**Kick-off: tracked camera robot car kit**

Schools and college labs ask us for a robot that pupils can build, program and rebuild. We will sell a tracked robot car that streams video, follows a line, measures distance and shows coloured light. Plan for 2,000 a year, at a mid-catalogue price: cost matters, but it must survive several classes.

**Must work with**
- Raspberry Pi 3 Model B: 85 x 56 mm, M2.5 holes at 58 x 49 mm, 5 V 2.5 A, 40-way header.
- Our stock 12.6 V, 1 A charger: 5.5 x 2.1 mm plug with a 12 mm grip.
- Black floor tape, 19 mm wide.

**Targets**
- Stored in a tray 300 x 250 mm, 230 mm high, in any pose.
- No more than 1.4 kg, ready to run.
- Two hours' use at 11 W average, from a nominal 11.1 V supply.
- At least 0.25 m/s on a level floor, down to a nearly flat battery.
- Turns on the spot on carpet (friction up to 0.8), also on a 1 in 12 ramp, and drives on and off that ramp.
- Passes over 3 mm floor strips.
- The camera turns through at least 150° and looks from 40° below level to 60° above.
- The distance sensor looks 75° to each side, independently of the camera.
- Withstands its whole weight on one wheel, as when it drives off a book, and being picked up by either end of the chassis.

**Use and build**
Dry classrooms, 10 to 35 °C. Pupils build it with screwdrivers, keys and a small spanner, without soldering. Batteries and sprockets must be replaceable without stripping the robot.

We are a small sheet-metal and electronics shop. There is no money for mould tools, and we have one press brake, so folded pieces should be few.

**Design reasoning**

## What the classroom asks of the drive

I size for the full 1.4 kg, or 13.7 N. The hardest regular job is turning on the spot, when both tracks scrub sideways. The weight rests on the wheels at the tracks' ends, which stand 197 mm apart lengthwise, 184 mm across and 270 mm corner to corner, so each track must pull 0.8 x 13.7 / 2 x 197 / 270 = 4.0 N. The ramp adds 13.7 / 12 / 2 = 0.6 N. At a sprocket pitch radius of 21.1 mm, that makes 0.097 N m per side.

Two rare cases set the strength: 13.7 N on one wheel, and 13.7 N at either end of the chassis.

## Choosing the layout

| Question | Chosen | Alternative | Why the alternative loses |
|---|---|---|---|
| Steering | One gearmotor per track | One motor with clutches | More moving pieces for pupils to adjust |
| Sprocket | 14 teeth | 10 teeth | About 0.20 m/s at 9 V, under the target |
| Chassis | Folded aluminium | Moulded shell | Needs a mould tool |
| Battery | Under the deck | On the roof | Raises 180 g by 82 mm, and the robot's centre of mass by about 12 mm |
| Distance sensor | Own servo at the nose | On the camera mast | Cannot look independently |

The motors lie end to end at the rear. Each reaches 54.5 mm inward from its mounting face, terminals included. Walls 126 mm apart hold both, with their 2 mm plates, and leave 13 mm between terminals.

The computer stands above a driver board of 103.5 x 103 mm. Its USB sockets end 86 mm above the floor. The roof's underside at 94 mm leaves 8 mm over them.

## Two folded pieces carry everything

The frame is a 2 mm aluminium channel: roof and both side walls in one piece, with two bends. The deck is the second folded piece and ties the walls together through two flanges and four M3 screws.

Lifted by its nose, the deck's lengthwise bending stress is highest across the front driver-board screw holes, 77 mm back: 13.7 x 77 / 54.4 mm³ = 19 MPa. Lifted at the middle of the roof's rear edge, the 26.5 mm strip behind the oval sees about 24 MPa. Both are low for 5052-H32.

## Driving the tracks

The bought track has 56 acetal links of 9.4 mm pitch. Each turn of the sprocket moves it 14 x 9.4 = 132 mm, so 170 rpm gives 0.37 m/s at 12 V. In proportion, 9 V gives 0.28 m/s.

| Axis | Needed | Servo or motor gives |
|---|---|---|
| Each track | 0.097 N m plus track friction | 0.15 N m rated, 0.5 N m peak |
| Camera tilt | 20 g, at most 44 mm out: 0.009 N m | 0.06 N m rated |
| Pan and sensor sweep | Friction and cable drag | 0.06 N m rated |

A brass coupling joins each 4 mm motor shaft to its sprocket. A separate axle with two bearings would carry the wheel better, but adds a bearing housing and an alignment job on each side. I let the gearbox bush carry it. With the whole weight on the outer disc, the shaft sees 13.7 x 35.7 / 5.1 mm³ = 96 MPa where its flat begins. Even mild steel yields only above 200 MPa, so the shaft holds; bush wear is the open question.

The front wheels turn on fixed steel posts, in dry plastic bushes with 0.08 mm of clearance. The whole weight on an outer disc puts 13.7 x 19.7 / 12 mm³ = 22 MPa into a post, well under the same limit. Their mounts slide 5 mm in the walls. That changes the track's path by 10 mm, more than one link, so every length between whole links can be taken up. A top run sagging 4 mm carries about 2 N of tension (1.7 N/m x 0.197² / 8 / 0.004).

## Looking around

The mast is made of flat acrylic pieces with tabs and trapped nuts, so it needs no brake time. Pan and tilt each have a micro servo. The tilt yoke is driven on one side and runs on a plain pivot on the other. The pan axis stands 13.5 mm left of centre.

Pan covers 180°. Tilt runs from 50° below level to past vertical. The sensor head sweeps 90° each way and carries two transducers with two coloured lamps above.

Four reflective sensors look down at the tape. The inner pair is 7.4 mm apart, so both sit on a 19 mm line, with 5.8 mm from each to the edge. The outer pair, 64 mm apart, sees crossings. Their lenses clear the floor by 6 mm. At 4 mm, play in the deck's screw holes, worth up to 1.5 mm at the nose, would leave 2.5 mm, too little for a 3 mm floor strip.

## Power and wiring

Three 18650 cells in series give 11.1 V. Two hours at 11 W needs 11 x 2 / 11.1 = 2.0 Ah, so I ask for cells of at least 2.2 Ah.

With everything stalled, the motors take 3.0 A, and the computer and servos 23 W, or about 2.2 A after conversion losses. The 5.2 A total stays under a slow 6.3 A fuse. Each motor bridge is limited to 1.65 A, just above the motor's 1.5 A stall current.

The charging socket faces forward, where no wall blocks the plug's grip. The line board's cable and the sweep servo's lead rise through the deck's oval. Slack for the camera and tilt leads lies under the roof, and the sensor head's cables arch behind it.

## How the pieces are made

| Pieces | Material | Process | What it asks of the shape |
|---|---|---|---|
| Frame, deck | Aluminium 5052-H32 | Laser, brake, blue anodising | 2 mm inside bends; two per piece |
| Motor and idler plates, wheel discs | Aluminium 5052-H32 | Laser, tumbling | Flat; bush seats reamed afterwards |
| Couplings | Brass C360 | Turning, milling | Steps round one axis, short hexagon |
| Idler hubs | Aluminium 6061-T6 | Turning | Bore and outside from one chucking |
| Idler axles, tilt pivot | Steel 11SMnPb30 | Turning, nickel plating | Plain barrel and head |
| Seven mast pieces | Acrylic | Laser | Tabs and slots, no tapped holes |
| Four circuit boards | FR4 | Etching, placing, soldering | Soldered by us |

Tracks, gearmotors, servos, bushes, cell holder, computer, camera, standoffs and screws are bought. At 2,000 robots a year none of them justifies our own tooling.

## Building and repairing it

1. Build the mast on the roof while the frame is empty.
2. Fit the idler mounts from inside the walls.
3. Load the deck with battery holder, line board and electronics, then clamp it level between the walls.
4. Fit motors, couplings and wheels. A pin through both sprocket discs aligns their teeth.
5. Lay the tracks round the wheels, close them with their last pins and set the sag.
6. Fit the sensor head, cells and battery lid.

Two screws open the lid from below. With the track opened, one M4 screw, reached through the outer disc, frees a sprocket.

## Checking against the brief

| Target | Verdict |
|---|---|
| Tray 300 x 250 x 230 mm | Met: 258 x 226 x 202 mm at the worst poses; 251 mm long with the head straight |
| 1.4 kg | Met by calculation: specified at 1.14 kg; the pieces add up to about 1.2 kg. Weigh the first build |
| Two hours at 11 W, 11.1 V | To be tested with 2.2 Ah cells |
| 0.25 m/s | To be tested: 0.28 m/s at 9 V before drag |
| Turning on carpet and ramp | To be tested: about a third of the rated torque is left for track friction |
| Driving on and off a 1 in 12 ramp | To be tested: the front sensors clear it by about 3.7 mm, but play in the deck's screw holes can take 1.5 mm of that unless the deck is clamped level |
| 3 mm floor strips | Met: 6 mm at the lowest point between the tracks, less the same play, leaves 4.5 mm |
| Camera 150°, 40° down to 60° up | Met: 180°, 50° down to past vertical |
| Sensor 75° each side | Met: 90° |
| Computer, charger, tape | Computer and charger fit; line reading to be tested on the tape from 6 mm up |
| Weight on one wheel | To be tested: shaft 96 MPa, front post 22 MPa; gearbox bush life unknown, so the motor's maker must state the side load it bears |
| Picked up by either end | Met: 19 and 24 MPa at the two sections worked out above, against a yield strength of about 190 MPa |
| Hand tools, no soldering | To be tested: the track's last pin must go in and out by hand, or the track needs a joining pin that does. We solder the boards and motor leads, press in the bushes and drill the servo horns |
| Batteries and sprockets replaceable | Cells met: two screws. A sprocket takes an opened track and one M4 screw, so it hangs on the pin test above |
| No mould tools, few folded pieces | Met: two folded pieces |
| 10 to 35 °C | To be tested: the computer sits under the roof |
| Mid-catalogue price | Not costed: parts and labour must be priced before release |
| Survives several classes | Not shown: build and strip one kit repeatedly. The tilt horn's tapping screw cuts its thread in acrylic, and may need spare arms |

These weak spots come from my own choices, and stay open:

- The sprocket overhangs the gearbox's output bush. If the bush can't bear that, each side needs the separate axle.
- The line sensors sit low and ahead of the tracks. They strike ramps steeper than about 13.3°, or less if the deck droops, though the motors could climb more. Locating pins in the deck's flanges would stop the droop.
- Without encoders, the robot cannot measure its own travel. The schools have yet to say whether lessons need it.
- The gearmotors and servos are unsealed, so carpet fluff can reach them. They need covers, which aren't in the model yet.
- The slide switch is the only hardware stop. I must ask the buyer whether a larger stop button is wanted.

design.py (build123d, millimetres) builds the pieces and their assembly, and ends with product, the parts list, where each made piece names the folder of its shop programs. Its other words: bodies: what moves as one, the first standing still; joins: how the copies of a body hold; joints: a tree, each at 0 in the pose drawn; couples: gears, screws, belts and cables; rolls: how it runs on the floor; cables: drawn only; order: each copy with the way it comes from, and how far; show: about six seconds of the product at work; along: threaded on before the wire is fixed; yearly: how many are made in a year; spec: the ratings, loads, sizes and flows of such a product; drives: what moves each axis; tools: tool points with their payload. Part 1 of 3:

FILE: design.py
"""Tracked camera robot: a bent aluminium frame on two link tracks, a pan and tilt camera mast and a sweeping sensor head.
x points forward, y to the robot's left, z up; the origin lies on the floor midway between the axles."""
import math
from collections import defaultdict

from build123d import *


# ---------------------------------------------------------------- fasteners
CLEAR = {2: 2.2, 2.5: 2.7, 3: 3.2}  # clearance holes
PITCH = {2: 0.4, 2.5: 0.45, 3: 0.5, 4: 0.7}
PAN_HEAD = {2: (4, 1.6), 2.5: (5, 2.1), 3: (5.6, 2.4), 4: (8, 3.1)}  # ISO 7045: across, high
NUT = {2: (4, 1.6), 3: (5.5, 2.4)}  # ISO 4032: across flats, high
STANDOFF_AF = {2: 3, 2.5: 4, 3: 4.7}
TAPPER_D, TAPPER_L, TAPPER_PILOT, HORN_HOLE_D = 2.2, 6.5, 1.9, 2.4  # a wide pilot, as acrylic is brittle
WASHER_T, SUNK_HEAD_R = 0.8, 3.36

# ---------------------------------------------------------------- tracks and wheels
LINK_PITCH, LINK_W, RUN_LINKS, TEETH = 9.4, 41, 21, 14
KNUCKLE_R, RIB_H, LINK_PIN_D, SAG = 1.8, 2.9, 1.5, 4
FRONT_KNUCKLES = [(-2, 2), (5.4, 12.6), (-12.6, -5.4), (16.8, 20.5), (-20.5, -16.8)]
REAR_KNUCKLES = [(2.2, 5.2), (-5.2, -2.2), (12.8, 16.6), (-16.6, -12.8)]
WINDOW_W, LUG_Y, LUG_T, LUG_H = 3.2, 6.3, 1.8, 6
PITCH_R = LINK_PITCH / 2 / math.sin(math.pi / TEETH)
AXLE_X, AXLE_Z = RUN_LINKS * LINK_PITCH / 2, PITCH_R + RIB_H
TRACK_Y = 92.2
DISC_T, DISC_GAP, BOLT_R = 2, 16, 10
DISC_IN, DISC_OUT = TRACK_Y - DISC_GAP / 2 - DISC_T, TRACK_Y + DISC_GAP / 2 + DISC_T  # the wheel's two outside faces
SPROCKET_D, SEAT_R, SEAT_LIFT, FLANK, IDLER_D = 46, 2.05, 0.2, 30, 38.4  # flank: degrees from the middle of a seat
SPROCKET_CLOCK, IDLER_CLOCK = 180 / TEETH, 90  # a sprocket's first bolt lies in line with a seat, so that its discs fit either way up
INDEX_R, INDEX_D = 14.5, 2.5  # a pin through both discs lines up their teeth while the screws are tightened
OPENING_AF, DRIVE_AF, DRIVE_PLAY = 12, 7, 0.25
COUPLING_D, COUPLING_L, SPIGOT_L, NECK_D, NECK_L, LOCK_AT = 12, 18, 1.8, 9.5, 3, 5.2
COUPLING_THREAD, COUPLING_DRILLED, COUPLING_CHAMFER, LOCK_L = 6.3, 7.4, 0.3, 5
POST_D, POST_HOLE, POST_HEAD_D, POST_HEAD_T = 4.96, 5.25, 10, 1.5  # 5 mm posts: the idler axles and the tilt pivot
POST_THREAD, POST_DRILLED, POST_CHAMFER, HEAD_CHAMFER, CENTRE_HOLE = 6, 8, 0.3, 0.3, 1.4
BUSH_BORE, BUSH_D, BUSH_L, BUSH_FLANGE_D, BUSH_FLANGE_T, END_PLAY = 5.04, 6, 3.5, 10, 0.5, 0.2  # flanged bush 5 x 6 in an H7 seat
HUB_D, HUB_BORE, HUB_FLOOR, HUB_CHAMFER, HUB_PLAY = 10, 5, 7.5, 0.3, 0.3
GROOVE_AT, GROOVE_W, GROOVE_D, GRUB_L = 5.5, 3.2, 4.2, 3  # for the axle's set screw
TAKE_UP, IDLER_HOLES = 5, 19  # the idler's travel in its slots is worth more than a link of track

# ---------------------------------------------------------------- gearmotor, JGA25-370 face
GEARBOX_D, GEARBOX_L, CAN_D, CAN_L = 25, 21, 24.4, 31
BOSS_D, BOSS_L, SHAFT_D, SHAFT_FLAT, SHAFT_L, FACE_HOLES = 7, 2.5, 4, 3.5, 11, 17
TAB_SPAN = 16
PLATE_D = 29

# ---------------------------------------------------------------- frame and deck
SHEET_T, BEND_R = 2, 2
ROOF_Z, ROOF_REAR, ROOF_FRONT, WALL_Y = 96, -109.5, 11.5, 65
WALL_IN, WALL_TOP = WALL_Y - SHEET_T, ROOF_Z - SHEET_T - BEND_R
EYE_R, SHOULDER_Z, SHOULDER_R = 14.5, 88.5, 3  # the wall's round ends; where its slopes begin
NOTCH_TIP, NOTCH_R, BELLY_X, BELLY_Z = (-59.5, 58.5), 12, 42, 21
PORT_AT, PORT_D = (-34.3, 68.3), 38
PORT_SPOKE = [(-52, 82.5), (-39.4, 83.4), (-34, 75), (-30.4, 82.5), (-26, 82.5), (-32, 71.7), (-32, 62.3), (-14, 62.3), (-14, 59),
              (-36.2, 59), (-36.2, 70.5), (-41.9, 80.3), (-52, 79.5)]
WINDOW_X, WINDOW_TIP, WINDOW_Z, WINDOW_TOP = -9.7, 48.5, 53, 85
WINDOW_CUSP = [(-3.5, 61.2), (2.3, 69), (-1, 77)]
DECK_SCREW_X, DECK_SCREW_Z = (2, 32), 28.8
WALL_SLOTS = [(18.5, 41, 57), (18.5, DECK_SCREW_Z, 57), (70.5, 29, 6), (-67, 29, 6)]  # x, z, length
WALL_HOLES = [(-86, 84), (81, 34), (78.5, 22), (-78.5, 22)]
ROOF_ROW_Y, ROOF_INNER_Y, ROOF_PITCH, ROOF_ROWS = 51.2, 39, 10, (-96.3, -2)
ROOF_BROW_HOLE = (3.6, 20.5)
ROOF_OVALS = [(-11.5, 0), (-77, 10)]
OVAL = (6, 13)  # half axes
DECK_Z, DECK_REAR, DECK_NOSE, DECK_Y, DECK_CORNER = 38.5, -58, 120.5, 44, (12, 13.5)
WING_X, FLANGE_Z = (-10, 41), 24.5  # the flanges that carry the deck
DECK_NOTCH = (92.4, 10, 4.5)  # x, length, depth
DECK_OVAL, DECK_OVAL_SIZE = (66.5, 0), (5.5, 14.5)
DECK_SPARES = [(73, 38.5), (90.5, 11.4)] + [(86.8 + 5 * k, 30.3) for k in range(4)]

# ---------------------------------------------------------------- SG90 servo: origin on its axis, under the lugs
SERVO_L, SERVO_W, SERVO_MID, SERVO_BOTTOM, SERVO_TOP, SERVO_TOWER = 22.5, 12, 5.25, -15.9, 6.6, 10.8
LUG_SPAN, LUG_HOLES, SERVO_LUG_T, SERVO_PLAY = 32.3, 28, 2.5, 0.5
SPLINE_D, SPLINE_TOP, SERVO_LEAD_Z = 4.8, 14, -13.9
HORN_HUB_D, HORN_FOOT, HORN_UNDER, HORN_TOP, HORN_SEAT = 7, 11.2, 14.1, 15.6, 14.9
HORN_ARM, HORN_SHORT_ARM, HORN_SCREW_R, TILT_SCREW_R = 16, 8, 12.5, 10

# ---------------------------------------------------------------- camera mast
ACRYLIC_T, TAB_PLAY, CORNER_R = 2.5, 0.3, 1.5
PAN_X, PAN_Y = -54, 13.5
MAST_Y, MAST_POST_SPAN, MAST_POST_L, PAN_POST_L = PAN_Y - SERVO_MID, 48.5, 19, 10
BASE_SIZE, BASE_SPARE = (23, 60), (8.3, 15)
BASE_Z = ROOF_Z + MAST_POST_L
PAN_Z = BASE_Z + ACRYLIC_T + PAN_POST_L
PLATFORM_SIZE, PLATFORM_SPARE, PLATFORM_TOP = (24, 59), (7.5, 11), PAN_Z + HORN_UNDER
CHEEK_Y, CHEEK_L, CHEEK_H, FOOT_L, FOOT_H, CHEEK_TAB = 23.5, 37, 26.5, 21, 5, (7, 4)  # inner face; tab: place, width
TILT_BACK, TILT_UP, TILT_LEAN = SERVO_MID, 16.2, 12
TILT_X, TILT_Z = PAN_X - TILT_BACK, PLATFORM_TOP + TILT_UP
TILT_SERVO_Y = PAN_Y - CHEEK_Y + SERVO_LUG_T
ARM_L, ARM_W, ARM_HUB_D, LENS_UP = 40, 8, 14, 29
YOKE_W, WING_H, YOKE_TAB = 49.7, 14, (5.5, 3)
YOKE_RIGHT = TILT_SERVO_Y - HORN_UNDER + ACRYLIC_T  # inner face of the driven arm
CAMERA_Y, CAMERA_SIZE, CAMERA_T, CAMERA_HOLES, CAMERA_POST_L = 10, (30, 25.5), 1.2, (25, 20.5), 10
CAMERA_PAD, CAMERA_PLUG_AT = (31, 26.5), (4.5, 9.5)
LENS_D, LENS_L, PIVOT_L = 14, 13.5, 10
NUT_FROM_EDGE, T_SLOT_L = 2.8, 6.5

# ---------------------------------------------------------------- boards
BOARD_T = 1.6
SWEEP_X, SWEEP_POST_L, HEAD_POST_L, HEAD_POST = 98.5, 8, 12, (-6.2, 13.5)
SWEEP_Z = DECK_Z + SWEEP_POST_L
SONAR_Z = SWEEP_Z + HORN_UNDER - BOARD_T
LIGHT_Z = SONAR_Z + BOARD_T + HEAD_POST_L
HEAD_REAR = [(-16.5, 7.5), (-10.5, 7.5), (-10.5, 15.5), (1.5, 29)]  # half outlines, about the sweep axis
SONAR_OUTLINE = HEAD_REAR + [(11, 29), (15, 25)]
LIGHT_OUTLINE = HEAD_REAR + [(14.5, 29), (23, 22), (23, 14.5), (15.5, 6.5)]
HEAD_HOLE_D = 8
CAN_AT, TRANSDUCER_D, TRANSDUCER_L, TRANSDUCER_Z = 4.5, 16, 12, 3.7  # 40 kHz transducers on bent leads
LINE_POST, LINE_POST_L, LINE_OUTLINE = (111.7, 10.5), 21, [(-14, 14.5), (1, 14.5), (1, 34.8), (17, 34.8)]  # about the posts' middle
LINE_Z = DECK_Z - SHEET_T - LINE_POST_L - BOARD_T
DRIVER_X, DRIVER_Y, DRIVER_HOLE_X, DRIVER_HOLE_Y, DRIVER_POST_L = (-56, 47.5), 51.5, (-52, 43.5), 38.5, 11
DRIVER_Z = DECK_Z + DRIVER_POST_L
DRIVER_TOP = DRIVER_Z + BOARD_T
PI_SIZE, PI_T, PI_CORNER, PI_POST_L = (85, 56), 1.4, (22.5, 34.5), 18  # Raspberry Pi 3 Model B
PI_HOLES = [(3.5 + x, 3.5 + y) for x in (0, 58) for y in (0, 49)]
PI_HEADER_AT, PI_CHIP_AT, PI_USB_X, PI_USB_Y = (32.5, 52.5), (27, 31.5), 87, (29, 47)
PI_TOP = DRIVER_TOP + PI_POST_L + PI_T
XH, INCH, PIN_W, PIN_TAIL, HEADER_H = 2.5, 2.54, 0.64, 3.2, 2.5  # JST XH and 0.1 inch headers
XH_MOUTH, XH_BACK, XH_AXIS, XH_FLOOR, XH_PLUG_T, XH_PLUG_L = 9.2, 3, 3.2, 1.5, 4.2, 7.8
RIBBON_W, RIBBON_T, RIBBON_SLOT, RIBBON_HEADER = 50.8, 0.9, 7, (PI_CORNER[0] - PI_HEADER_AT[0], -30)
RIBBON_LOOP = [(-27, 84.5), (-35, 91), (-44, 92), (-54, 87), (-60, 77), (-59, 69.5), (-54.5, 69), (-52, 74), (-47, 83), (-38, 87.3),
               (-30, 82), (-24.7, 72), (-24.3, 66), (-25.6, 61.6)]  # y, z
GRIP = 0.04  # plugs and horns are so much tighter than what they sit on
SERVO_PLUG_L, SERVO_CRIMP_Z, TERMINAL_PITCH, TERMINAL_AXIS = 14, 6.5, 3.81, 3.8
JACK_W, JACK_L, JACK_MOUTH, JACK_AXIS = 9, 14.4, 13.7, 6.5  # DC socket for a 5.5 x 2.1 plug


def row(count, pitch):
    return [((k - (count - 1) / 2) * pitch, 0) for k in range(count)]


# Leads of the wired parts about their middle, pin 1 first, and the holes that they take
LEADS = {
    **{f"Side socket XH{n}": (row(n, XH), 0.95) for n in (3, 4, 6)},
    **{f"Top socket XH{n}": (row(n, XH), 0.95) for n in (3, 4)},
    "Top socket XH2": (row(2, XH), 1),
    "Servo header": (row(3, INCH), 1),
    "Ribbon header": ([(x, y) for x, _ in row(20, INCH) for y in (-INCH / 2, INCH / 2)], 1),
    "Jumper header": ([(x, y) for x, _ in row(10, INCH) for y in (-INCH / 2, INCH / 2)], 1),
    "Battery header": (row(2, TERMINAL_PITCH), 1.2),
    "Power switch": (row(3, 4.7), 1.5),
    "Charging jack": ([(0, 0), (0, -6), (4.7, -3)], 1.6),  # about pin 1: centre pin, sleeve, break contact
    "Radio socket": (row(6, INCH), 1),
    "Transducer": (row(2, 10), 1.3),
    "Colour lamp": ([row(4, INCH / 2)[k] for k in (1, 0, 2, 3)], 0.8),  # cathode, red, green, blue
    "Adjuster": ([(-2.5, 2.5), (0, -2.5), (2.5, 2.5)], 1),
    # TCRT5000, fitted from below: anode, cathode, collector, emitter; anode and collector share a long side
    "Line sensor": ([(x, y) for x in (-2.75, 2.75) for y in (1.27, -1.27)], 1),
}
# reference: piece, x, y, angle; a socket's mouth faces -y at angle 0
FRONT_ROW, SERVO_ROW, TERMINAL_X = 39.3, 41, 26
DRIVER_PARTS = {
    "J1": ("Battery header", TERMINAL_X, -34.5, 0), "SW1": ("Power switch", 13, -44, 0), "J3": ("Ribbon header", *RIBBON_HEADER, 180),
    "J2": ("Charging jack", DRIVER_X[1] - JACK_MOUTH, -46.8, 90),  # faces forward, where no wall bars the charger's plug
    "J4": ("Top socket XH2", -44, 45, 0), "J5": ("Top socket XH2", -44, -45, 0), "J6": ("Radio socket", -46, -10, -90),
    **{f"J{7 + k}": ("Servo header", 22 - 3.8 * k, SERVO_ROW, 90) for k in range(4)},
    "J11": ("Side socket XH4", FRONT_ROW, -27.5, 90), "J12": ("Side socket XH4", FRONT_ROW, -13.9, 90),
    "J13": ("Side socket XH6", FRONT_ROW, 2.2, 90), "J14": ("Side socket XH3", FRONT_ROW, 17, 90),
    "J15": ("Side socket XH3", FRONT_ROW, 28.1, 90), "J16": ("Top socket XH4", 32.4, -7.5, 90), "J17": ("Top socket XH3", 32.4, 6.5, 90),
    "J18": ("Jumper header", 26.2, -1, 90),
}
HEAD_SOCKET = ("Side socket XH4", -10, 0, -90)
SONAR_PARTS = {"J1": HEAD_SOCKET, "LS1": ("Transducer", 11, -15.7, 90), "MK1": ("Transducer", 11, 15.7, 90)}
LIGHT_PARTS = {"J1": HEAD_SOCKET, "D1": ("Colour lamp", 10, -17.5, 90), "D2": ("Colour lamp", 10, 17.5, 90)}
LINE_PARTS = {"J1": ("Side socket XH6", -6.5, 0, -90),
              **{f"RV{k + 1}": ("Adjuster", 12.2, y, 90) for k, y in enumerate((-25.5, -10.7, 10.7, 25.5))},
              **{f"U{k + 2}": ("Line sensor", 12.2, y, 0) for k, y in enumerate((-32, -3.7, 3.7, 32))}}

# ---------------------------------------------------------------- battery, under the deck
CELL_D, CELL_L, CELL_PITCH = 18.4, 65, 19.6  # 18650
HOLDER_X, HOLDER_SIZE, HOLDER_FLOOR, HOLDER_WALL, HOLDER_SCREW_X = -6, (92, 62, 21), 2.2, 1.5, 22
BAY_L, BAY_D, CONTACT_T, RIVET_D = 72, 18.7, 0.5, 2.5
SPRING_WIRE, SPRING_FREE, SPRING_PRESS = 0.6, 11, 0.3
BAY_Z, CELL_Z, CELL_WAYS = HOLDER_FLOOR + BAY_D / 2, HOLDER_FLOOR + CELL_D / 2, (1, -1, 1)
HOLDER_SCREWS = [(way * HOLDER_SCREW_X, way * CELL_PITCH / 2) for way in (1, -1)]  # between the cells
LID_T, LID_THREAD, LID_SCREWS = 2.5, 7, [(way * 41.5, way * CELL_PITCH / 2) for way in (1, -1)]
LEAD_EXIT = (20, 9.5)  # y and z of the leads' hole in the front end
SPRING_L = BAY_L - CELL_L - CONTACT_T

UP = (Align.CENTER, Align.CENTER, Align.MIN)
DOWN = (Align.CENTER, Align.CENTER, Align.MAX)
CUT = Mode.SUBTRACT
SIDES = (1, -1)  # left, right


def mirrored(points):
    return [(x, side * y) for x, y in points for side in SIDES]


def whole(half):
    """A closed outline from its left half."""
    return [(x, -y) for x, y in half] + half[::-1]


def turned(point, angle):
    c, s = math.cos(math.radians(angle)), math.sin(math.radians(angle))
    return point[0] * c - point[1] * s, point[0] * s + point[1] * c


def tangent(point, centre, radius, side):
    """Where a line from point touches a circle."""
    dx, dy = point[0] - centre[0], point[1] - centre[1]
    angle = math.atan2(dy, dx) + side * math.acos(radius / math.hypot(dx, dy))
    return centre[0] + radius * math.cos(angle), centre[1] + radius * math.sin(angle)


def near(vertices, points):
    return [min(vertices, key=lambda v: math.hypot(v.X - x, v.Y - y)) for x, y in points]


def plate(sketch, thickness):
    with BuildPart() as part:
        extrude(sketch, amount=thickness, dir=(0, 0, 1))
    return part.part


# ================================================================ frame and deck
def wall_sketch():
    """A side wall below its bend, in x and z."""
    front, rear = (AXLE_X, AXLE_Z), (-AXLE_X, AXLE_Z)
    front_top, front_low = tangent((ROOF_FRONT, SHOULDER_Z), front, EYE_R, -1), tangent((BELLY_X, BELLY_Z), front, EYE_R, 1)
    rear_low, rear_top = tangent((-BELLY_X, BELLY_Z), rear, EYE_R, -1), tangent(NOTCH_TIP, rear, EYE_R, 1)
    with BuildSketch() as wall:
        with BuildLine():
            Polyline(rear_top, NOTCH_TIP, (ROOF_REAR, SHOULDER_Z), (ROOF_REAR, WALL_TOP), (ROOF_FRONT, WALL_TOP), (ROOF_FRONT, SHOULDER_Z), front_top)
            ThreePointArc(front_top, (AXLE_X + EYE_R, AXLE_Z), front_low)
            Polyline(front_low, (BELLY_X, BELLY_Z), (-BELLY_X, BELLY_Z), rear_low)
            ThreePointArc(rear_low, (-AXLE_X - EYE_R, AXLE_Z), rear_top)
        make_face()
        fillet(near(wall.vertices(), [NOTCH_TIP]), NOTCH_R)
        fillet(near(wall.vertices(), [(ROOF_REAR, SHOULDER_Z)]), SHOULDER_R)
        with BuildSketch(mode=CUT):  # round window with its spoke
            with Locations(PORT_AT):
                Circle(PORT_D / 2)
            Polygon(*PORT_SPOKE[::-1], align=None, mode=CUT)
        with BuildSketch(mode=CUT) as window:  # pointed window
            with BuildLine():
                Polyline(WINDOW_CUSP[0], (WINDOW_X, WINDOW_Z + 6), (WINDOW_X, WINDOW_Z), (WINDOW_TIP, WINDOW_Z), (WINDOW_X - 2, WINDOW_TOP + 1), WINDOW_CUSP[2])
                ThreePointArc(*WINDOW_CUSP[::-1])
            make_face()
            fillet(near(window.vertices(), [(WINDOW_TIP, WINDOW_Z)]), 1)
            fillet(near(window.vertices(), [(WINDOW_X - 2, WINDOW_TOP + 1)]), 0.2)
        for x, z, length in WALL_SLOTS:
            with Locations((x, z)):
                SlotOverall(length, CLEAR[3], mode=CUT)
        with Locations(*WALL_HOLES, *[(-AXLE_X, AXLE_Z + side * FACE_HOLES / 2) for side in SIDES]):
            Circle(CLEAR[3] / 2, mode=CUT)
        with Locations(rear):
            Circle(BOSS_D / 2 + 0.25, mode=CUT)
        with Locations(front):  # the idler's hub and its two screws slide here to tension the track
            SlotCenterToCenter(TAKE_UP, HUB_D + HUB_PLAY, mode=CUT)
            with GridLocations(0, IDLER_HOLES, 1, 2):
                SlotCenterToCenter(TAKE_UP, CLEAR[3], mode=CUT)
    return wall.sketch


def roof_sketch():
    """The roof between its bends."""
    holes = [ROOF_BROW_HOLE]
    for x, way in zip(ROOF_ROWS, SIDES):
        holes += [(x, ROOF_INNER_Y)] + [(x + way * k * ROOF_PITCH, ROOF_ROW_Y) for k in range(3)]
    with BuildSketch() as roof:
        with Locations(((ROOF_REAR + ROOF_FRONT) / 2, 0)):
            Rectangle(ROOF_FRONT - ROOF_REAR, 2 * (WALL_IN - BEND_R))
        with Locations(*mirrored(holes), *[(PAN_X, MAST_Y + side * MAST_POST_SPAN / 2) for side in SIDES]):
            Circle(CLEAR[3] / 2, mode=CUT)
        with Locations(*ROOF_OVALS):
            Ellipse(*OVAL, mode=CUT)
        with Locations((PAN_X, MAST_Y)):  # takes a servo, or the mast's leads
            Rectangle(SERVO_W + SERVO_PLAY, SERVO_L + SERVO_PLAY, mode=CUT)
            SlotCenterToCenter(LUG_HOLES, CLEAR[2], rotation=90, mode=CUT)
    return roof.sketch


def fold_sketch(top):
    """Section, in y and z, of the two bends down from a sheet whose upper face is at z = 0."""
    with BuildSketch() as folds:
        for side in SIDES:
            with Locations((side * (top - SHEET_T - BEND_R), -SHEET_T - BEND_R)):
                Circle(BEND_R + SHEET_T)
                Circle(BEND_R, mode=CUT)
        Rectangle(2 * top, 2 * (SHEET_T + BEND_R), mode=Mode.INTERSECT)
        Rectangle(2 * (top - SHEET_T - BEND_R), 4 * (SHEET_T + BEND_R), mode=CUT)
    return folds.sketch


def make_frame():
    roof, wall, folds = roof_sketch(), wall_sketch(), fold_sketch(WALL_Y)
    with BuildPart() as frame:
        with BuildSketch(Plane.XY.offset(ROOF_Z - SHEET_T)):
            add(roof)
        extrude(amount=SHEET_T, dir=(0, 0, 1))
        with BuildSketch(Plane((ROOF_REAR, 0, ROOF_Z), (0, 1, 0), (1, 0, 0))):
            add(folds)
        extrude(amount=ROOF_FRONT - ROOF_REAR, dir=(1, 0, 0))
        with BuildSketch(Plane.XZ.offset(WALL_Y), Plane.XZ.offset(-WALL_IN)):
            add(wall)
        extrude(amount=SHEET_T, dir=(0, 1, 0))
    return frame.part


DRIVER_HOLES = mirrored([(x, DRIVER_HOLE_Y) for x in DRIVER_HOLE_X])
SWEEP_POSTS = [(SWEEP_X + SERVO_MID + way * LUG_HOLES / 2, 0) for way in SIDES]
HOLDER_HOLES = [(HOLDER_X + x, -y) for x, y in HOLDER_SCREWS]


def deck_sketch():
    wing = WALL_IN - SHEET_T - BEND_R
    notch_x, notch_l, notch_deep = DECK_NOTCH
    notch = [(notch_x - notch_l / 2, DECK_Y), (notch_x - notch_l / 2 + 1, DECK_Y - notch_deep),
             (notch_x + notch_l / 2 - 1, DECK_Y - notch_deep), (notch_x + notch_l / 2, DECK_Y)]
    nose = [(DECK_NOSE - DECK_CORNER[0], DECK_Y), (DECK_NOSE, DECK_Y - DECK_CORNER[1])]
    rear = [(DECK_REAR, DECK_Y), (WING_X[0], DECK_Y)]
    with BuildSketch() as deck:
        Polygon(*whole(rear + [(WING_X[0], wing), (WING_X[1], wing), (WING_X[1], DECK_Y)] + notch + nose), align=None)
        fillet(near(deck.vertices(), mirrored(rear + [(WING_X[1], DECK_Y)] + notch + nose)), CORNER_R)
        with Locations(*DRIVER_HOLES, *HOLDER_HOLES, *mirrored([LINE_POST])):
            Circle(CLEAR[3] / 2, mode=CUT)
        with Locations(*mirrored(DECK_SPARES)):
            Circle(1.5, mode=CUT)
        with Locations(*SWEEP_POSTS):
            Circle(CLEAR[2] / 2, mode=CUT)
        with Locations((SWEEP_X + SERVO_MID, 0)):
            Rectangle(SERVO_L + SERVO_PLAY, SERVO_W + SERVO_PLAY, mode=CUT)
        with Locations(DECK_OVAL):
            Ellipse(*DECK_OVAL_SIZE, mode=CUT)
    return deck.sketch


def flange_sketch():
    """A flange of the deck below its bend, in x and z."""
    with BuildSketch() as flange:
        with Locations((WING_X[0], FLANGE_Z)):
            Rectangle(WING_X[1] - WING_X[0], DECK_Z - SHEET_T - BEND_R - FLANGE_Z, align=Align.MIN)
        fillet(flange.vertices().group_by(Axis.Y)[0], CORNER_R)
        with Locations(*[(x, DECK_SCREW_Z) for x in DECK_SCREW_X]):
            Circle(CLEAR[3] / 2, mode=CUT)
    return flange.sketch


def make_deck():
    top, flange, folds = deck_sketch(), flange_sketch(), fold_sketch(WALL_IN)
    with BuildPart() as deck:
        with BuildSketch(Plane.XY.offset(DECK_Z - SHEET_T)):
            add(top)
        extrude(amount=SHEET_T, dir=(0, 0, 1))
        with BuildSketch(Plane((WING_X[0], 0, DECK_Z), (0, 1, 0), (1, 0, 0))):
            add(folds)
        extrude(amount=WING_X[1] - WING_X[0], dir=(1, 0, 0))
        with BuildSketch(Plane.XZ.offset(WALL_IN), Plane.XZ.offset(SHEET_T - WALL_IN)):
            add(flange)
        extrude(amount=SHEET_T, dir=(0, 1, 0))
    return deck.part


# ================================================================ running gear
def round_plate(bore, span):
    with BuildPart() as part:
        Cylinder(PLATE_D / 2, SHEET_T, align=UP)
        Hole(bore / 2)
        with Locations(*mirrored([(0, span / 2)])):
            Hole(CLEAR[3] / 2)
    return part.part


def make_motor_plate():
    return round_plate(BOSS_D + 0.25, FACE_HOLES)  # centres the gearbox's boss


def make_idler_plate():
    return round_plate(CLEAR[3], IDLER_HOLES)


def tooth_gap():
    """A seat for a knuckle, with straight flanks that open toward +x."""
    foot, reach = turned((0, SEAT_R), FLANK), turned((SPROCKET_D / 2 - PITCH_R + SEAT_R, 0), FLANK)
    top = (foot[0] + reach[0], foot[1] + reach[1])
    with BuildSketch() as gap:
        with BuildLine():
            Polyline(*whole([foot, top]))
            ThreePointArc(foot, (-SEAT_R, 0), (foot[0], -foot[1]))
        make_face()
    return gap.sketch


def sprocket_disc(opening_af):
    gap = tooth_gap()
    with BuildPart() as disc:
        with BuildSketch() as teeth:
            Circle(SPROCKET_D / 2)
            with PolarLocations(PITCH_R + SEAT_LIFT, TEETH, 90):
                add(gap, mode=CUT)
            fillet([v for v in teeth.vertices() if math.hypot(v.X, v.Y) > PITCH_R and abs(v.Y) > 1], 0.8)
            RegularPolygon(opening_af / 2, 6, major_radius=False, rotation=SPROCKET_CLOCK + 30, mode=CUT)
            with PolarLocations(BOLT_R, 3, SPROCKET_CLOCK):
                Circle(CLEAR[3] / 2, mode=CUT)
            with Locations(turned((-INDEX_R, 0), SPROCKET_CLOCK)):
                Circle(INDEX_D / 2, mode=CUT)
        extrude(amount=DISC_T)
    return disc.part


def make_outer_sprocket_disc():
    return sprocket_disc(OPENING_AF)


def make_inner_sprocket_disc():
    return sprocket_disc(DRIVE_AF + DRIVE_PLAY)  # the coupling's hexagon


def make_idler_disc():
    with BuildPart() as disc:
        Cylinder(IDLER_D / 2, DISC_T, align=UP)
        Hole(BUSH_D / 2)
        with PolarLocations(BOLT_R, 3, IDLER_CLOCK):
            Hole(CLEAR[3] / 2)
    return disc.part


def make_idler_bush():
    """Its flange bears on z = 0, and takes the side thrust of a turn."""
    with BuildPart() as bush:
        Cylinder((BUSH_D + GRIP) / 2, BUSH_L - BUSH_FLANGE_T, align=DOWN)
        chamfer(bush.edges().group_by(Axis.Z)[0], 0.3)
        Cylinder(BUSH_FLANGE_D / 2, BUSH_FLANGE_T, align=UP)
        Hole(BUSH_BORE / 2)
    return bush.part


COUPLING_FOOT = DISC_IN + SPIGOT_L - COUPLING_L
BORE_L = WALL_IN - SHEET_T + BOSS_L + SHAFT_L - COUPLING_FOOT


def make_coupling():
    """The 4 mm motor shaft stops on the floor of its bore, which sets the wheel's place; M4 for the wheel's screw, and for a set screw on the shaft's flat."""
    shoulder = COUPLING_L - SPIGOT_L
    with BuildPart() as coupling:
        with BuildSketch(Plane.XZ):
            Polygon((0, BORE_L), (SHAFT_D / 2, BORE_L), (SHAFT_D / 2, 0), (NECK_D / 2, 0), (NECK_D / 2, NECK_L - (COUPLING_D - NECK_D) / 2), (COUPLING_D / 2, NECK_L),
                    (COUPLING_D / 2, shoulder), (0, shoulder), align=None)
        revolve(axis=Axis.Z)
        chamfer(coupling.edges().filter_by(GeomType.CIRCLE).group_by(Axis.Z)[0], COUPLING_CHAMFER)
        with BuildSketch(Plane.XY.offset(shoulder)):
            RegularPolygon(DRIVE_AF / 2, 6, major_radius=False, rotation=SPROCKET_CLOCK + 30)
        extrude(amount=SPIGOT_L)
        with Locations((0, 0, COUPLING_L)):
            Hole(4 / 2, COUPLING_THREAD)
            Hole((4 - PITCH[4]) / 2, COUPLING_DRILLED)
        with Locations((0, 0, LOCK_AT)):
            Cylinder(4 / 2, COUPLING_D, rotation=(0, 90, 0), align=UP, mode=CUT)
    return coupling.part


HUB_L = DISC_IN - BUSH_FLANGE_T - END_PLAY - WALL_IN
AXLE_FOOT = WALL_IN + HUB_FLOOR
AXLE_L = DISC_OUT + BUSH_FLANGE_T + END_PLAY - AXLE_FOOT


def make_idler_hub():
    """Screwed to the idler plate, it passes through the wall's slot; the axle stops on its floor and is locked by a set screw"""
    with BuildPart() as hub:
        Cylinder(HUB_D / 2, HUB_L, align=UP)
        with Locations((0, 0, HUB_L)):
            CounterBoreHole(3 / 2, HUB_BORE / 2, HUB_L - HUB_FLOOR)
        chamfer(hub.edges().group_by(Axis.Z)[-1], HUB_CHAMFER)
        with Locations((0, 0, HUB_FLOOR + GROOVE_AT)):
            Cylinder(3 / 2, HUB_D, rotation=(0, 90, 0), align=UP, mode=CUT)
    return hub.part


def post(length):
    """A barrel with a plain head; its foot stands on z = 0."""
    with BuildPart() as part:
        Cylinder(POST_D / 2, length, align=UP)
        with Locations((0, 0, length)):
            Cylinder(POST_HEAD_D / 2, POST_HEAD_T, align=UP)
        chamfer(part.edges().group_by(Axis.Z)[-1], HEAD_CHAMFER)
        chamfer(part.edges().group_by(Axis.Z)[0], POST_CHAMFER)
    return part.part


def make_idler_axle():
    blank = post(AXLE_L)
    with BuildPart() as axle:
        add(blank)
        with BuildSketch(Plane.XY.offset(GROOVE_AT)):
            Circle(POST_D)
            Circle(GROOVE_D / 2, mode=CUT)
        extrude(amount=GROOVE_W / 2, both=True, mode=CUT)
        Cone(CENTRE_HOLE, 0, CENTRE_HOLE, align=UP, mode=CUT)
    return axle.part


def make_tilt_pivot():
    blank = post(PIVOT_L)
    with BuildPart() as pivot:
        add(blank)
        Cylinder(3 / 2, POST_THREAD, align=UP, mode=CUT)
        Cylinder((3 - PITCH[3]) / 2, POST_DRILLED, align=UP, mode=CUT)
    return pivot.part


def track_link():
    """One link with its pin; the hinges lie at z = 0 and the ribs point to +z."""
    hinge, web = LINK_PITCH / 2, LINK_PITCH / 2 - KNUCKLE_R - 0.25
    window_y = (DISC_GAP + DISC_T) / 2
    with BuildPart() as link:
        with Locations((0, 0, -0.6)):
            Box(2 * web, LINK_W, 2)
        for way, knuckles in ((1, FRONT_KNUCKLES), (-1, REAR_KNUCKLES)):
            for y0, y1 in knuckles:  # neck and tapered ridge
                with BuildSketch(Plane.XY.offset(-1.6)):
                    taper = (y1 - y0) / 5
                    Polygon(*[(way * hinge, y0), (way * hinge, y1), (way * web, y1), (-way * web, y1 - taper), (-way * web, y0 + taper), (way * web, y0)][::way], align=None)
                extrude(amount=2.6 if way < 0 or y1 == -y0 else 2)
        with Locations((0, window_y), (0, -window_y)):
            Box(LINK_PITCH, WINDOW_W, 8, mode=CUT)
        for way, knuckles in ((1, FRONT_KNUCKLES), (-1, REAR_KNUCKLES)):
            for y0, y1 in knuckles:
                rib = RIB_H if max(abs(y0), abs(y1)) < LINK_W / 2 else KNUCKLE_R
                with BuildSketch(Plane((way * hinge, y1, 0), (1, 0, 0), (0, -1, 0))):
                    with BuildLine():
                        Polyline((KNUCKLE_R, 0), (1.2, rib), (-1.2, rib), (-KNUCKLE_R, 0))
                        ThreePointArc((-KNUCKLE_R, 0), (0, -KNUCKLE_R), (KNUCKLE_R, 0))
                    make_face()
                extrude(amount=y1 - y0, dir=(0, -1, 0))
        with BuildSketch(Plane.XZ.offset(LUG_Y), Plane.XZ.offset(-LUG_Y)):  # guide lugs
            Polygon((-2.2, -1), (-0.9, -LUG_H), (0.9, -LUG_H), (2.2, -1), align=None)
        extrude(amount=LUG_T / 2, both=True)
        with Locations((hinge, 0, 0)):
            Cylinder(LINK_PIN_D / 2, LINK_W + 0.4, rotation=(90, 0, 0))
    return link.part


def make_track():
    """A ready-pinned loop of links, about the middle between the axles."""
    run = [-AXLE_X + k * LINK_PITCH for k in range(RUN_LINKS)]
    wrap = [turned((0, PITCH_R), -k * 360 / TEETH) for k in range(TEETH // 2)]
    pins = [(x, PITCH_R - SAG * (1 - (x / AXLE_X) ** 2)) for x in run] + [(AXLE_X + x, z) for x, z in wrap]
    pins += [(-x, -PITCH_R) for x in run] + [(-AXLE_X - x, -z) for x, z in wrap]
    link = track_link()
    with BuildPart() as track:
        with Locations(*[Location(((a[0] + b[0]) / 2, 0, (a[1] + b[1]) / 2), (0, -math.degrees(math.atan2(b[1] - a[1], b[0] - a[0])), 0))
                         for a, b in zip(pins, pins[1:] + pins[:1])]):
            add(link, clean=False)
    return track.part


def make_gearmotor():
    """Its face lies on z = 0."""
    rear = -GEARBOX_L - CAN_L
    with BuildPart() as motor:
        Cylinder(GEARBOX_D / 2, GEARBOX_L, align=DOWN)
        with Locations((0, 0, -4), (0, 0, 4 - GEARBOX_L)):  # seams of the sleeve
            Torus(GEARBOX_D / 2, 0.25, mode=CUT)
        with Locations((0, 0, -GEARBOX_L)):
            Cylinder(CAN_D / 2, CAN_L, align=DOWN)
        fillet(motor.edges().group_by(Axis.Z)[0], 1)
        Cylinder(BOSS_D / 2, BOSS_L, align=UP)
        with Locations((0, 0, rear)):
            Cylinder(3.2, 2, align=DOWN)
            with Locations(*mirrored([(0, TAB_SPAN / 2)])):
                Box(0.5, 2, 2.5, align=DOWN)
        with Locations((0, 0, BOSS_L)):
            Hole(SHAFT_D / 2 + 0.01, 10)
        with Locations(*mirrored([(0, FACE_HOLES / 2)])):
            Cylinder(1.5, 5.5, align=DOWN, mode=CUT)
        with Locations((8.5, 0), (-8.5, 0)):  # heads of the gearbox's tie screws
            Cylinder(2.1, 0.5, align=DOWN, mode=CUT)
    return motor.part


def make_motor_shaft():
    with BuildPart() as shaft:
        with Locations((0, 0, BOSS_L + SHAFT_L)):
            Cylinder(SHAFT_D / 2 - 0.015, SHAFT_L + 9.9, align=DOWN)
        chamfer(shaft.edges().group_by(Axis.Z)[-1], 0.3)
        with Locations((SHAFT_FLAT - SHAFT_D / 2 + 1, 0, BOSS_L + 2)):
            Box(2, SHAFT_D, SHAFT_L, align=UP, mode=CUT)
    return shaft.part


# ================================================================ servos
def make_servo():
    with BuildPart() as servo:
        with BuildSketch(Plane.XY.offset(SERVO_BOTTOM)):
            with Locations((SERVO_MID, 0)):
                RectangleRounded(SERVO_L, SERVO_W, 0.8)
        extrude(amount=SERVO_TOP - SERVO_BOTTOM)
        with BuildSketch(Plane.XY.offset(SERVO_BOTTOM + 3.5), Plane.XY.offset(-0.8)):  # seams of the three-part case
            with Locations((SERVO_MID, 0)):
                Rectangle(SERVO_L + 1, SERVO_W + 1)
                RectangleRounded(SERVO_L - 0.4, SERVO_W - 0.4, 0.6, mode=CUT)
        extrude(amount=0.3, mode=CUT)
        with BuildSketch():
            with Locations((SERVO_MID, 0)):
                RectangleRounded(LUG_SPAN, SERVO_W, 0.8)
            for way in SIDES:
                with Locations((SERVO_MID + way * LUG_HOLES / 2, 0)):
                    Circle(CLEAR[2] / 2, mode=CUT)
                    with Locations((way * 1.5, 0)):
                        Rectangle(3, 1.1, mode=CUT)
        extrude(amount=SERVO_LUG_T)
        with BuildSketch(Plane.XY.offset(SERVO_TOP)):  # gear tower
            Circle(5.8)
            with Locations((6.3, 0)):
                Circle(2.7)
        extrude(amount=SERVO_TOWER - SERVO_TOP)
        with Locations((0, 0, SERVO_TOWER)):
            Hole(SPLINE_D / 2 + 0.03, 5)
    return servo.part


def spline_sketch(across=SPLINE_D):
    """SG90 output: 20 teeth."""
    with BuildSketch() as spline:
        Polygon(*[turned((across / 2 - 0.25 * (k % 2), 0), 9 * k) for k in range(40)], align=None)
    return spline.sketch


def make_servo_output():
    spline = spline_sketch()
    with BuildPart() as output:
        with Locations((0, 0, HORN_FOOT - 0.2)):
            Cylinder(SPLINE_D / 2, 5.15, align=DOWN)
        with BuildSketch(Plane.XY.offset(HORN_FOOT - 0.2)):
            add(spline)
        extrude(amount=SPLINE_TOP - HORN_FOOT + 0.2)
        with Locations((0, 0, SPLINE_TOP)):
            Hole(1, 5.5)
    return output.part


def horn(arms, short_arms=(), screw_r=HORN_SCREW_R):
    """arms: their directions in degrees. One hole in each arm is drilled out at assembly to clear its screw."""
    spline = spline_sketch(SPLINE_D - GRIP)
    with BuildPart() as part:
        with Locations((0, 0, HORN_FOOT)):
            Cylinder(HORN_HUB_D / 2, HORN_TOP - HORN_FOOT, align=UP)
        with BuildSketch(Plane.XY.offset(HORN_UNDER)):
            for angle in arms:
                Polygon(*[turned(p, angle) for p in whole([(0, 3.3), (HORN_ARM - 2.2, 2.2)])], align=None)
                with Locations(turned((HORN_ARM - 2.2, 0), angle)):
                    Circle(2.2)
            for angle in short_arms:
                SlotCenterPoint(turned((HORN_SHORT_ARM / 2, 0), angle), turned((HORN_SHORT_ARM - 2, 0), angle), 4)
            with Locations(*[turned((screw_r, 0), angle) for angle in arms]):
                Circle(HORN_HOLE_D / 2, mode=CUT)
            with Locations(*[turned((r, 0), angle) for angle in arms for r in (5, 7)], *[turned((6, 0), angle) for angle in short_arms]):
                Circle(0.5, mode=CUT)
        extrude(amount=HORN_TOP - HORN_UNDER, dir=(0, 0, 1))
        with BuildSketch(Plane.XY.offset(HORN_FOOT)):
            add(spline)
        extrude(amount=SPLINE_TOP - HORN_FOOT, mode=CUT)
        with Locations((0, 0, HORN_TOP)):
            CounterBoreHole(CLEAR[2] / 2, 2.2, HORN_TOP - HORN_SEAT)
    return part.part


def make_cross_horn():
    return horn((0, 180), (90, 270))


def make_double_horn():
    return horn((90, 270))


def make_single_horn():
    return horn((90 + TILT_LEAN,), screw_r=TILT_SCREW_R)


# ================================================================ camera mast
def t_slot():
    """For an M3 screw and its trapped nut, from an edge at y = 0 into +y."""
    with BuildSketch() as slot:
        with Locations((0, -1)):
            Rectangle(CLEAR[3], T_SLOT_L + 1, align=(Align.CENTER, Align.MIN))
        with Locations((0, NUT_FROM_EDGE)):
            Rectangle(NUT[3][0] + TAB_PLAY, NUT[3][1] + TAB_PLAY, align=(Align.CENTER, Align.MIN))
    return slot.sketch


def make_mast_base():
    with BuildPart() as base:
        with BuildSketch():
            RectangleRounded(*BASE_SIZE, CORNER_R)
            Rectangle(SERVO_W + SERVO_PLAY, SERVO_L + SERVO_PLAY, mode=CUT)
            with Locations(*mirrored([(0, MAST_POST_SPAN / 2)])):
                Circle(CLEAR[3] / 2, mode=CUT)
            with Locations(*mirrored([(0, LUG_HOLES / 2)])):
                Circle(CLEAR[2] / 2, mode=CUT)
            with GridLocations(2 * BASE_SPARE[0], 2 * BASE_SPARE[1], 2, 2):
                Circle(1.5, mode=CUT)
        extrude(amount=ACRYLIC_T)
    return base.part


CHEEK_MID = CHEEK_Y + ACRYLIC_T / 2


def make_platform():
    with BuildPart() as platform:
        with BuildSketch():
            RectangleRounded(*PLATFORM_SIZE, CORNER_R)
            Circle((HORN_HUB_D + TAB_PLAY) / 2, mode=CUT)
            with Locations(*mirrored([(0, HORN_SCREW_R)])):
                Circle(CLEAR[2] / 2, mode=CUT)
            with Locations(*mirrored([(0, CHEEK_MID)])):
                Circle(CLEAR[3] / 2, mode=CUT)
            with GridLocations(2 * CHEEK_TAB[0], 2 * CHEEK_MID, 2, 2):
                Rectangle(CHEEK_TAB[1] + TAB_PLAY, ACRYLIC_T + TAB_PLAY, mode=CUT)
            with GridLocations(2 * PLATFORM_SPARE[0], 2 * PLATFORM_SPARE[1], 2, 2):
                Circle(1.25, mode=CUT)
        extrude(amount=ACRYLIC_T)
    return platform.part


def cheek_sketch():
    """x from the pan axis, y up from the platform."""
    slot = t_slot()
    with BuildSketch() as cheek:
        with Locations((0, (CHEEK_H + FOOT_H) / 2)):
            RectangleRounded(CHEEK_L, CHEEK_H - FOOT_H, CORNER_R)
        Rectangle(FOOT_L, FOOT_H, align=(Align.CENTER, Align.MIN))
        with GridLocations(2 * CHEEK_TAB[0], 0, 2, 1):
            Rectangle(CHEEK_TAB[1], ACRYLIC_T, align=(Align.CENTER, Align.MAX))
        add(slot, mode=CUT)
        with Locations(*[(way * LUG_HOLES / 2, TILT_UP) for way in SIDES]):
            Circle(CLEAR[2] / 2, mode=CUT)
    return cheek.sketch


def make_servo_cheek():
    blank = cheek_sketch()
    with BuildPart() as cheek:
        extrude(blank, amount=ACRYLIC_T)
        with Locations((0, TILT_UP)):
            Box(SERVO_L + SERVO_PLAY, SERVO_W + SERVO_PLAY, ACRYLIC_T, align=UP, mode=CUT)
    return cheek.part


def make_pivot_cheek():
    blank = cheek_sketch()
    with BuildPart() as cheek:
        extrude(blank, amount=ACRYLIC_T)
        with Locations((-TILT_BACK, TILT_UP), (TILT_BACK, TILT_UP)):
            Hole(CLEAR[3] / 2)
    return cheek.part


def arm(bore, pilot):
    with BuildPart() as part:
        with BuildSketch() as outline:
            Circle(ARM_HUB_D / 2)
            Rectangle(ARM_W, ARM_L, align=(Align.CENTER, Align.MIN))
            fillet(outline.vertices().group_by(Axis.Y)[-1], 1)
            fillet(near(outline.vertices(), [(way * ARM_W / 2, ARM_HUB_D / 2) for way in SIDES]), 4)
            Circle(bore / 2, mode=CUT)
            with Locations((0, LENS_UP)):
                Circle(CLEAR[3] / 2, mode=CUT)
                with GridLocations(0, 2 * YOKE_TAB[0], 1, 2):
                    Rectangle(ACRYLIC_T + TAB_PLAY, YOKE_TAB[1] + TAB_PLAY, mode=CUT)
            if pilot:
                with Locations((0, TILT_SCREW_R)):
                    Circle(TAPPER_PILOT / 2, mode=CUT)
        extrude(amount=ACRYLIC_T)
    return part.part


def make_servo_arm():
    return arm(HORN_HUB_D + TAB_PLAY, True)


def make_pivot_arm():
    return arm(POST_HOLE, False)


def make_camera_plate():
    """About the lens axis; x is the robot's y."""
    right, slot = YOKE_RIGHT - CAMERA_Y, t_slot()
    with BuildPart() as back:
        with BuildSketch():
            RectangleRounded(*CAMERA_PAD, 1)
            with Locations((right + YOKE_W / 2, 0)):
                Rectangle(YOKE_W, WING_H)
                with GridLocations(YOKE_W + ACRYLIC_T, 2 * YOKE_TAB[0], 2, 2):
                    Rectangle(ACRYLIC_T, YOKE_TAB[1])
            with Locations(Location((right, 0), -90), Location((right + YOKE_W, 0), 90)):
                add(slot, mode=CUT)
            with GridLocations(*CAMERA_HOLES, 2, 2):
                Circle(CLEAR[2] / 2, mode=CUT)
            with Locations((CAMERA_PLUG_AT[0], CAMERA_PLUG_AT[1] + 2)):  # way for the camera's lead
                RectangleRounded(9, 10, 1, mode=CUT)
        extrude(amount=ACRYLIC_T)
    return back.part

def make_camera():
    """Board, lens holder and M12 lens; the board's back lies on z = 0."""
    front = CAMERA_T + LENS_L
    with BuildPart() as camera:
        with BuildSketch():
            RectangleRounded(*CAMERA_SIZE, 0.8)
            with GridLocations(*CAMERA_HOLES, 2, 2):
                Circle(CLEAR[2] / 2, mode=CUT)
            with GridLocations(CAMERA_SIZE[0], INCH, 2, 8):  # notches along both edges
                Circle(0.6, mode=CUT)
        extrude(amount=CAMERA_T)
        with Locations((0, 0, CAMERA_T)):
            Box(14, 14, 4.5, align=UP)
            with GridLocations(18, 0, 2, 1):
                Box(4.2, 4, 3, align=UP)
            Cylinder(6.5, LENS_L - 4, align=UP)
            with Locations((10.5, 5.3)):  # microphone
                Cylinder(2, 1.6, align=UP)
                Cylinder(1.2, 1.6, align=UP, mode=CUT)
            with Locations((10.5, -5.5), (-10, -5.5), (-4, -10), (0, 10.5)):
                Box(4, 2.5, 0.9, align=UP)
            with Locations((-8.3, -8.8)):  # controller
                Box(3, 3, 0.8, rotation=(0, 0, 45), align=UP)
            with Locations(*[(CAMERA_PLUG_AT[0] + 2 + x, 11) for x, _ in row(4, 2)]):  # tails of the socket's pins
                Cylinder(0.4, 1.8, align=UP)
        with Locations((0, 0, front)):
            Cylinder(LENS_D / 2, 4, align=DOWN)
            with Locations((0, 0, -1)):
                with PolarLocations(LENS_D / 2, 30):  # ribs of the focusing ring
                    Box(0.5, 0.6, 3, align=DOWN, mode=CUT)
            Cone(3, LENS_D / 2 - 0.8, 1.5, align=DOWN, mode=CUT)
            Cylinder(3, 3, align=DOWN, mode=CUT)
    return camera.part


def make_camera_lens():
    with BuildPart() as lens:
        with Locations((0, 0, CAMERA_T + LENS_L - 3)):
            Cylinder(3, 2, align=UP)
        fillet(lens.edges().group_by(Axis.Z)[-1], 0.9)
    return lens.part


def make_camera_socket():
    """Four-way socket with its plug, on the board's back."""
    with BuildPart() as socket:
        with Locations(CAMERA_PLUG_AT):
            Box(11, 5, 6, align=DOWN)
            Box(8.5, 3.5, 7.5, align=DOWN)
    return socket.part


# ================================================================ circuit boards
def lead_holes(parts):
    """x, y and diameter of the hole for each lead."""
    return [(x + turned(lead, angle)[0], y + turned(lead, angle)[1], LEADS[piece][1]) for piece, x, y, angle in parts.values() for lead in LEADS[piece][0]]


def board(outline, holes, parts):
    with BuildPart() as part:
        with BuildSketch() as blank:
            Polygon(*whole(outline), align=None)
            fillet(blank.vertices(), 1)
            holes = holes + lead_holes(parts)
            for size in sorted({d for _, _, d in holes}):
                with Locations(*[(x, y) for x, y, d in holes if d == size]):
                    Circle(size / 2, mode=CUT)
        extrude(amount=BOARD_T, dir=(0, 0, 1))
    return part.part


PI_POSTS = [(PI_CORNER[0] - x, PI_CORNER[1] - y) for x, y in PI_HOLES]
DRIVER_OUTLINE = [(x, DRIVER_Y) for x in DRIVER_X]
DRIVER_MOUNTS = [(x, y, CLEAR[3]) for x, y in DRIVER_HOLES] + [(x, y, CLEAR[2.5]) for x, y in PI_POSTS]
HEAD_MOUNTS = [(x, y, CLEAR[3]) for x, y in mirrored([HEAD_POST])]
SONAR_MOUNTS = HEAD_MOUNTS + [(0, 0, HORN_HUB_D + 0.2)] + [(x, y, HORN_HOLE_D) for x, y in mirrored([(0, HORN_SCREW_R)])]
LIGHT_MOUNTS = HEAD_MOUNTS + [(0, 0, HEAD_HOLE_D)]
LINE_MOUNTS = [(0, side * LINE_POST[1], CLEAR[3]) for side in SIDES]


def make_driver_board():
    return board(DRIVER_OUTLINE, DRIVER_MOUNTS, DRIVER_PARTS)


def make_sonar_board():
    return board(SONAR_OUTLINE, SONAR_MOUNTS, SONAR_PARTS)


def make_light_board():
    return board(LIGHT_OUTLINE, LIGHT_MOUNTS, LIGHT_PARTS)


def make_line_board():
    return board(LINE_OUTLINE, LINE_MOUNTS, LINE_PARTS)


# ================================================================ wired parts and plugs: z = 0 is the board's upper face
def pins(piece, top, width=PIN_W, bottom=-PIN_TAIL):
    with BuildPart() as part:
        with Locations(*[(x, y, bottom) for x, y in LEADS[piece][0]]):
            Box(width, width, top - bottom, align=UP)
    return part.part


def xh_width(ways):
    return ways * XH + 2.4


def make_side_socket(ways):
    width, legs = xh_width(ways), pins(f"Side socket XH{ways}", XH_AXIS + PIN_W / 2)
    with BuildPart() as socket:
        with Locations((0, 3.5 - XH_MOUTH)):
            Box(width, 7, 6.1, align=UP)
        with GridLocations(width - 0.9, 0, 2, 1):
            Box(0.9, 4.5, 3, align=UP)
        with Locations((0, -XH_BACK - XH_PLUG_L / 2, XH_AXIS)):
            Box(width - 1.7, XH_PLUG_L, XH_PLUG_T, mode=CUT)
        with Locations(*[(way * (ways - 1) * XH / 2, -XH_MOUTH, 6.1) for way in SIDES]):  # key slots
            Box(1.4, 9, 2, mode=CUT)
        with Locations(*[(x, -3.5, XH_AXIS) for x, _ in row(ways, XH)]):
            Box(PIN_W, 7, PIN_W)
        add(legs)
    return socket.part


def make_top_socket(ways):
    width, legs = xh_width(ways), pins(f"Top socket XH{ways}", XH_FLOOR + 4)
    with BuildPart() as socket:
        with Locations((0, -0.2)):
            Box(width, 5.75, 7, align=UP)
        with Locations((0, 0, XH_FLOOR)):
            Box(width - 1.7, XH_PLUG_T, 7, align=UP, mode=CUT)
        with Locations(*[(way * (ways - 1) * XH / 2, -2.5, 2.5) for way in SIDES]):  # key slots
            Box(1.4, 2, 5, align=UP, mode=CUT)
        add(legs)
    return socket.part


def make_xh_plug(ways):
    """Its nose lies on z = 0; its keys face -y."""
    with BuildPart() as plug:
        Box(xh_width(ways) - 1.7 + GRIP, XH_PLUG_T + GRIP, XH_PLUG_L, align=UP)
        with Locations((0, 0, XH_PLUG_L)):
            Box(xh_width(ways) - 0.2, XH_PLUG_T + GRIP, 1, align=DOWN)
        with Locations(*[(way * (ways - 1) * XH / 2, -XH_PLUG_T / 2, 2.5) for way in SIDES]):
            Box(1, 1.4, 4, align=UP)
        with Locations(*row(ways, XH)):
            Box(PIN_W - GRIP, PIN_W - GRIP, 5, align=UP, mode=CUT)
    return plug.part


def header(piece, size, bottom=-PIN_TAIL):
    posts = pins(piece, HEADER_H + 6, bottom=bottom)
    with BuildPart() as part:
        Box(*size, HEADER_H, align=UP)
        add(posts)
    return part.part


def make_servo_header():
    return header("Servo header", (3 * INCH, INCH))


def make_ribbon_header(bottom=-PIN_TAIL):
    return header("Ribbon header", (20 * INCH, 2 * INCH), bottom)


def make_jumper_header():
    return header("Jumper header", (10 * INCH, 2 * INCH))


def make_jumper_cap():
    with BuildPart() as cap:
        Box(2.4, 5, 6, align=UP)
        with GridLocations(0, INCH, 1, 2):
            Box(PIN_W - GRIP, PIN_W - GRIP, 6, align=UP, mode=CUT)
    return cap.part


def make_servo_plug():
    posts = pins("Servo header", SERVO_CRIMP_Z, PIN_W - GRIP)
    with BuildPart() as plug:
        Box(3 * INCH + 0.2, INCH, SERVO_PLUG_L, align=UP)
        add(posts, mode=CUT)
        with Locations(*[(x, y, SERVO_CRIMP_Z) for x, y in row(3, INCH)]):  # the wires go in here, to their contacts
            Box(1.7, 1.7, SERVO_PLUG_L, align=UP, mode=CUT)
    return plug.part


def make_ribbon_plug():
    posts = pins("Ribbon header", 6.2, PIN_W - GRIP)
    with BuildPart() as plug:
        Box(RIBBON_W + 4.5, 6, RIBBON_SLOT + 3, align=UP)
        with Locations((0, 0, RIBBON_SLOT)):
            Box(RIBBON_W, 6, RIBBON_T, mode=CUT)
        with Locations((0, -3, 0)):  # key
            Box(3.8, 1.4, 6, align=UP)
        add(posts, mode=CUT)
    return plug.part


def make_ribbon():
    """Its long S between the two plugs."""
    start = (PI_CORNER[1] - PI_HEADER_AT[1], PI_TOP + HEADER_H + RIBBON_SLOT)
    end = (RIBBON_HEADER[1], DRIVER_TOP + HEADER_H + RIBBON_SLOT)
    with BuildPart() as ribbon:
        with BuildLine(Plane.YZ) as way:
            Line((start[0] + 3, start[1]), (start[0] - 3.2, start[1]))
            Spline((start[0] - 3.2, start[1]), *RIBBON_LOOP, (end[0] + 3.2, end[1]), tangents=[(-1, 0), (-1, 0)])
            Line((end[0] + 3.2, end[1]), (end[0] - 3, end[1]))
        with BuildSketch(Plane((0, start[0] + 3, start[1]), (1, 0, 0), (0, -1, 0))):
            Rectangle(RIBBON_W, RIBBON_T)
        sweep(path=way.line)
    return ribbon.part


def make_battery_header():
    legs = pins("Battery header", 1, 0.8)
    with BuildPart() as socket:
        with Locations((0, -3.4)):
            Box(9.2, 9.2, 7.3, align=UP)
        with Locations((0, -5, TERMINAL_AXIS)):
            Box(7.6, 7, 5, mode=CUT)
        add(legs)
    return socket.part


TERMINAL_SCREWS, TERMINAL_SCREW_Z, TERMINAL_SCREW_L = [(x, -12) for x, _ in row(2, TERMINAL_PITCH)], 8.8, 3.5


def make_battery_plug():
    """A two-way screw terminal, in its header's coordinates."""
    with BuildPart() as plug:
        with Locations((0, -5, TERMINAL_AXIS)):
            Box(7.6 + GRIP, 7, 5 + GRIP)
        with Locations((0, -12, 0.3)):
            Box(8.6, 8, 11, align=UP)
        chamfer(plug.edges().group_by(Axis.Z)[-1].filter_by(Axis.X), 1)
        with Locations(*[(x, y, TERMINAL_SCREW_Z) for x, y in TERMINAL_SCREWS]):
            Cylinder(1.4, 3, align=UP, mode=CUT)
            Cylinder(2 / 2, TERMINAL_SCREW_L + 1, align=DOWN, mode=CUT)
        with Locations(*[(x, -16, TERMINAL_AXIS) for x, _ in row(2, TERMINAL_PITCH)]):
            Box(2.6, 6, 3, mode=CUT)
    return plug.part


def make_terminal_screw():
    """M2 with a slotted head, whose underside lies on z = 0."""
    with BuildPart() as part:
        Cylinder(1.4, 1.8, align=UP)
        Cylinder(2 / 2, TERMINAL_SCREW_L, align=DOWN)
        with Locations((0, 0, 1.8)):
            Box(3, 0.5, 0.7, align=DOWN, mode=CUT)
    return part.part


def make_charging_jack():
    legs = pins("Charging jack", 1, 1)
    with BuildPart() as jack:
        with Locations((0, JACK_L / 2 - JACK_MOUTH)):
            Box(JACK_W, JACK_L, JACK_AXIS, align=UP)
        with BuildSketch(Plane.XZ.offset(JACK_MOUTH)):
            with Locations((0, JACK_AXIS)):
                Circle(4)
        extrude(amount=-JACK_L)
        with Locations((0, 1.75 - JACK_MOUTH)):
            Box(JACK_W, 3.5, JACK_AXIS + JACK_W / 2, align=UP)
        with BuildSketch(Plane.XZ.offset(JACK_MOUTH)):
            with Locations((0, JACK_AXIS)):
                Circle(6.3 / 2)
                Circle(2 / 2, mode=CUT)
        extrude(amount=-9.5, mode=CUT)
        add(legs)
    return jack.part


def make_power_switch():
    legs = pins("Power switch", 1, 1)
    with BuildPart() as switch:
        Box(12.8, 6.8, 6.4, align=UP)
        with Locations((0, 0, 6.4)):
            Box(7, 3.4, 0.6, align=DOWN, mode=CUT)
        with Locations((-1.8, 0, 5.8)):
            Box(3, 3, 5, align=UP)
        add(legs)
    return switch.part


def make_radio_socket():
    legs = pins("Radio socket", INCH / 2 + PIN_W / 2)
    with BuildPart() as socket:
        with Locations((0, -5.75)):
            Box(6 * INCH, 8.5, INCH, align=UP)
        for x, _ in row(6, INCH):
            with Locations((x, -0.8, INCH / 2)):
                Box(PIN_W, 1.6, PIN_W)
            with Locations((x, -7, INCH / 2)):
                Box(PIN_W - GRIP, 6, PIN_W - GRIP, mode=CUT)
        add(legs)
    return socket.part
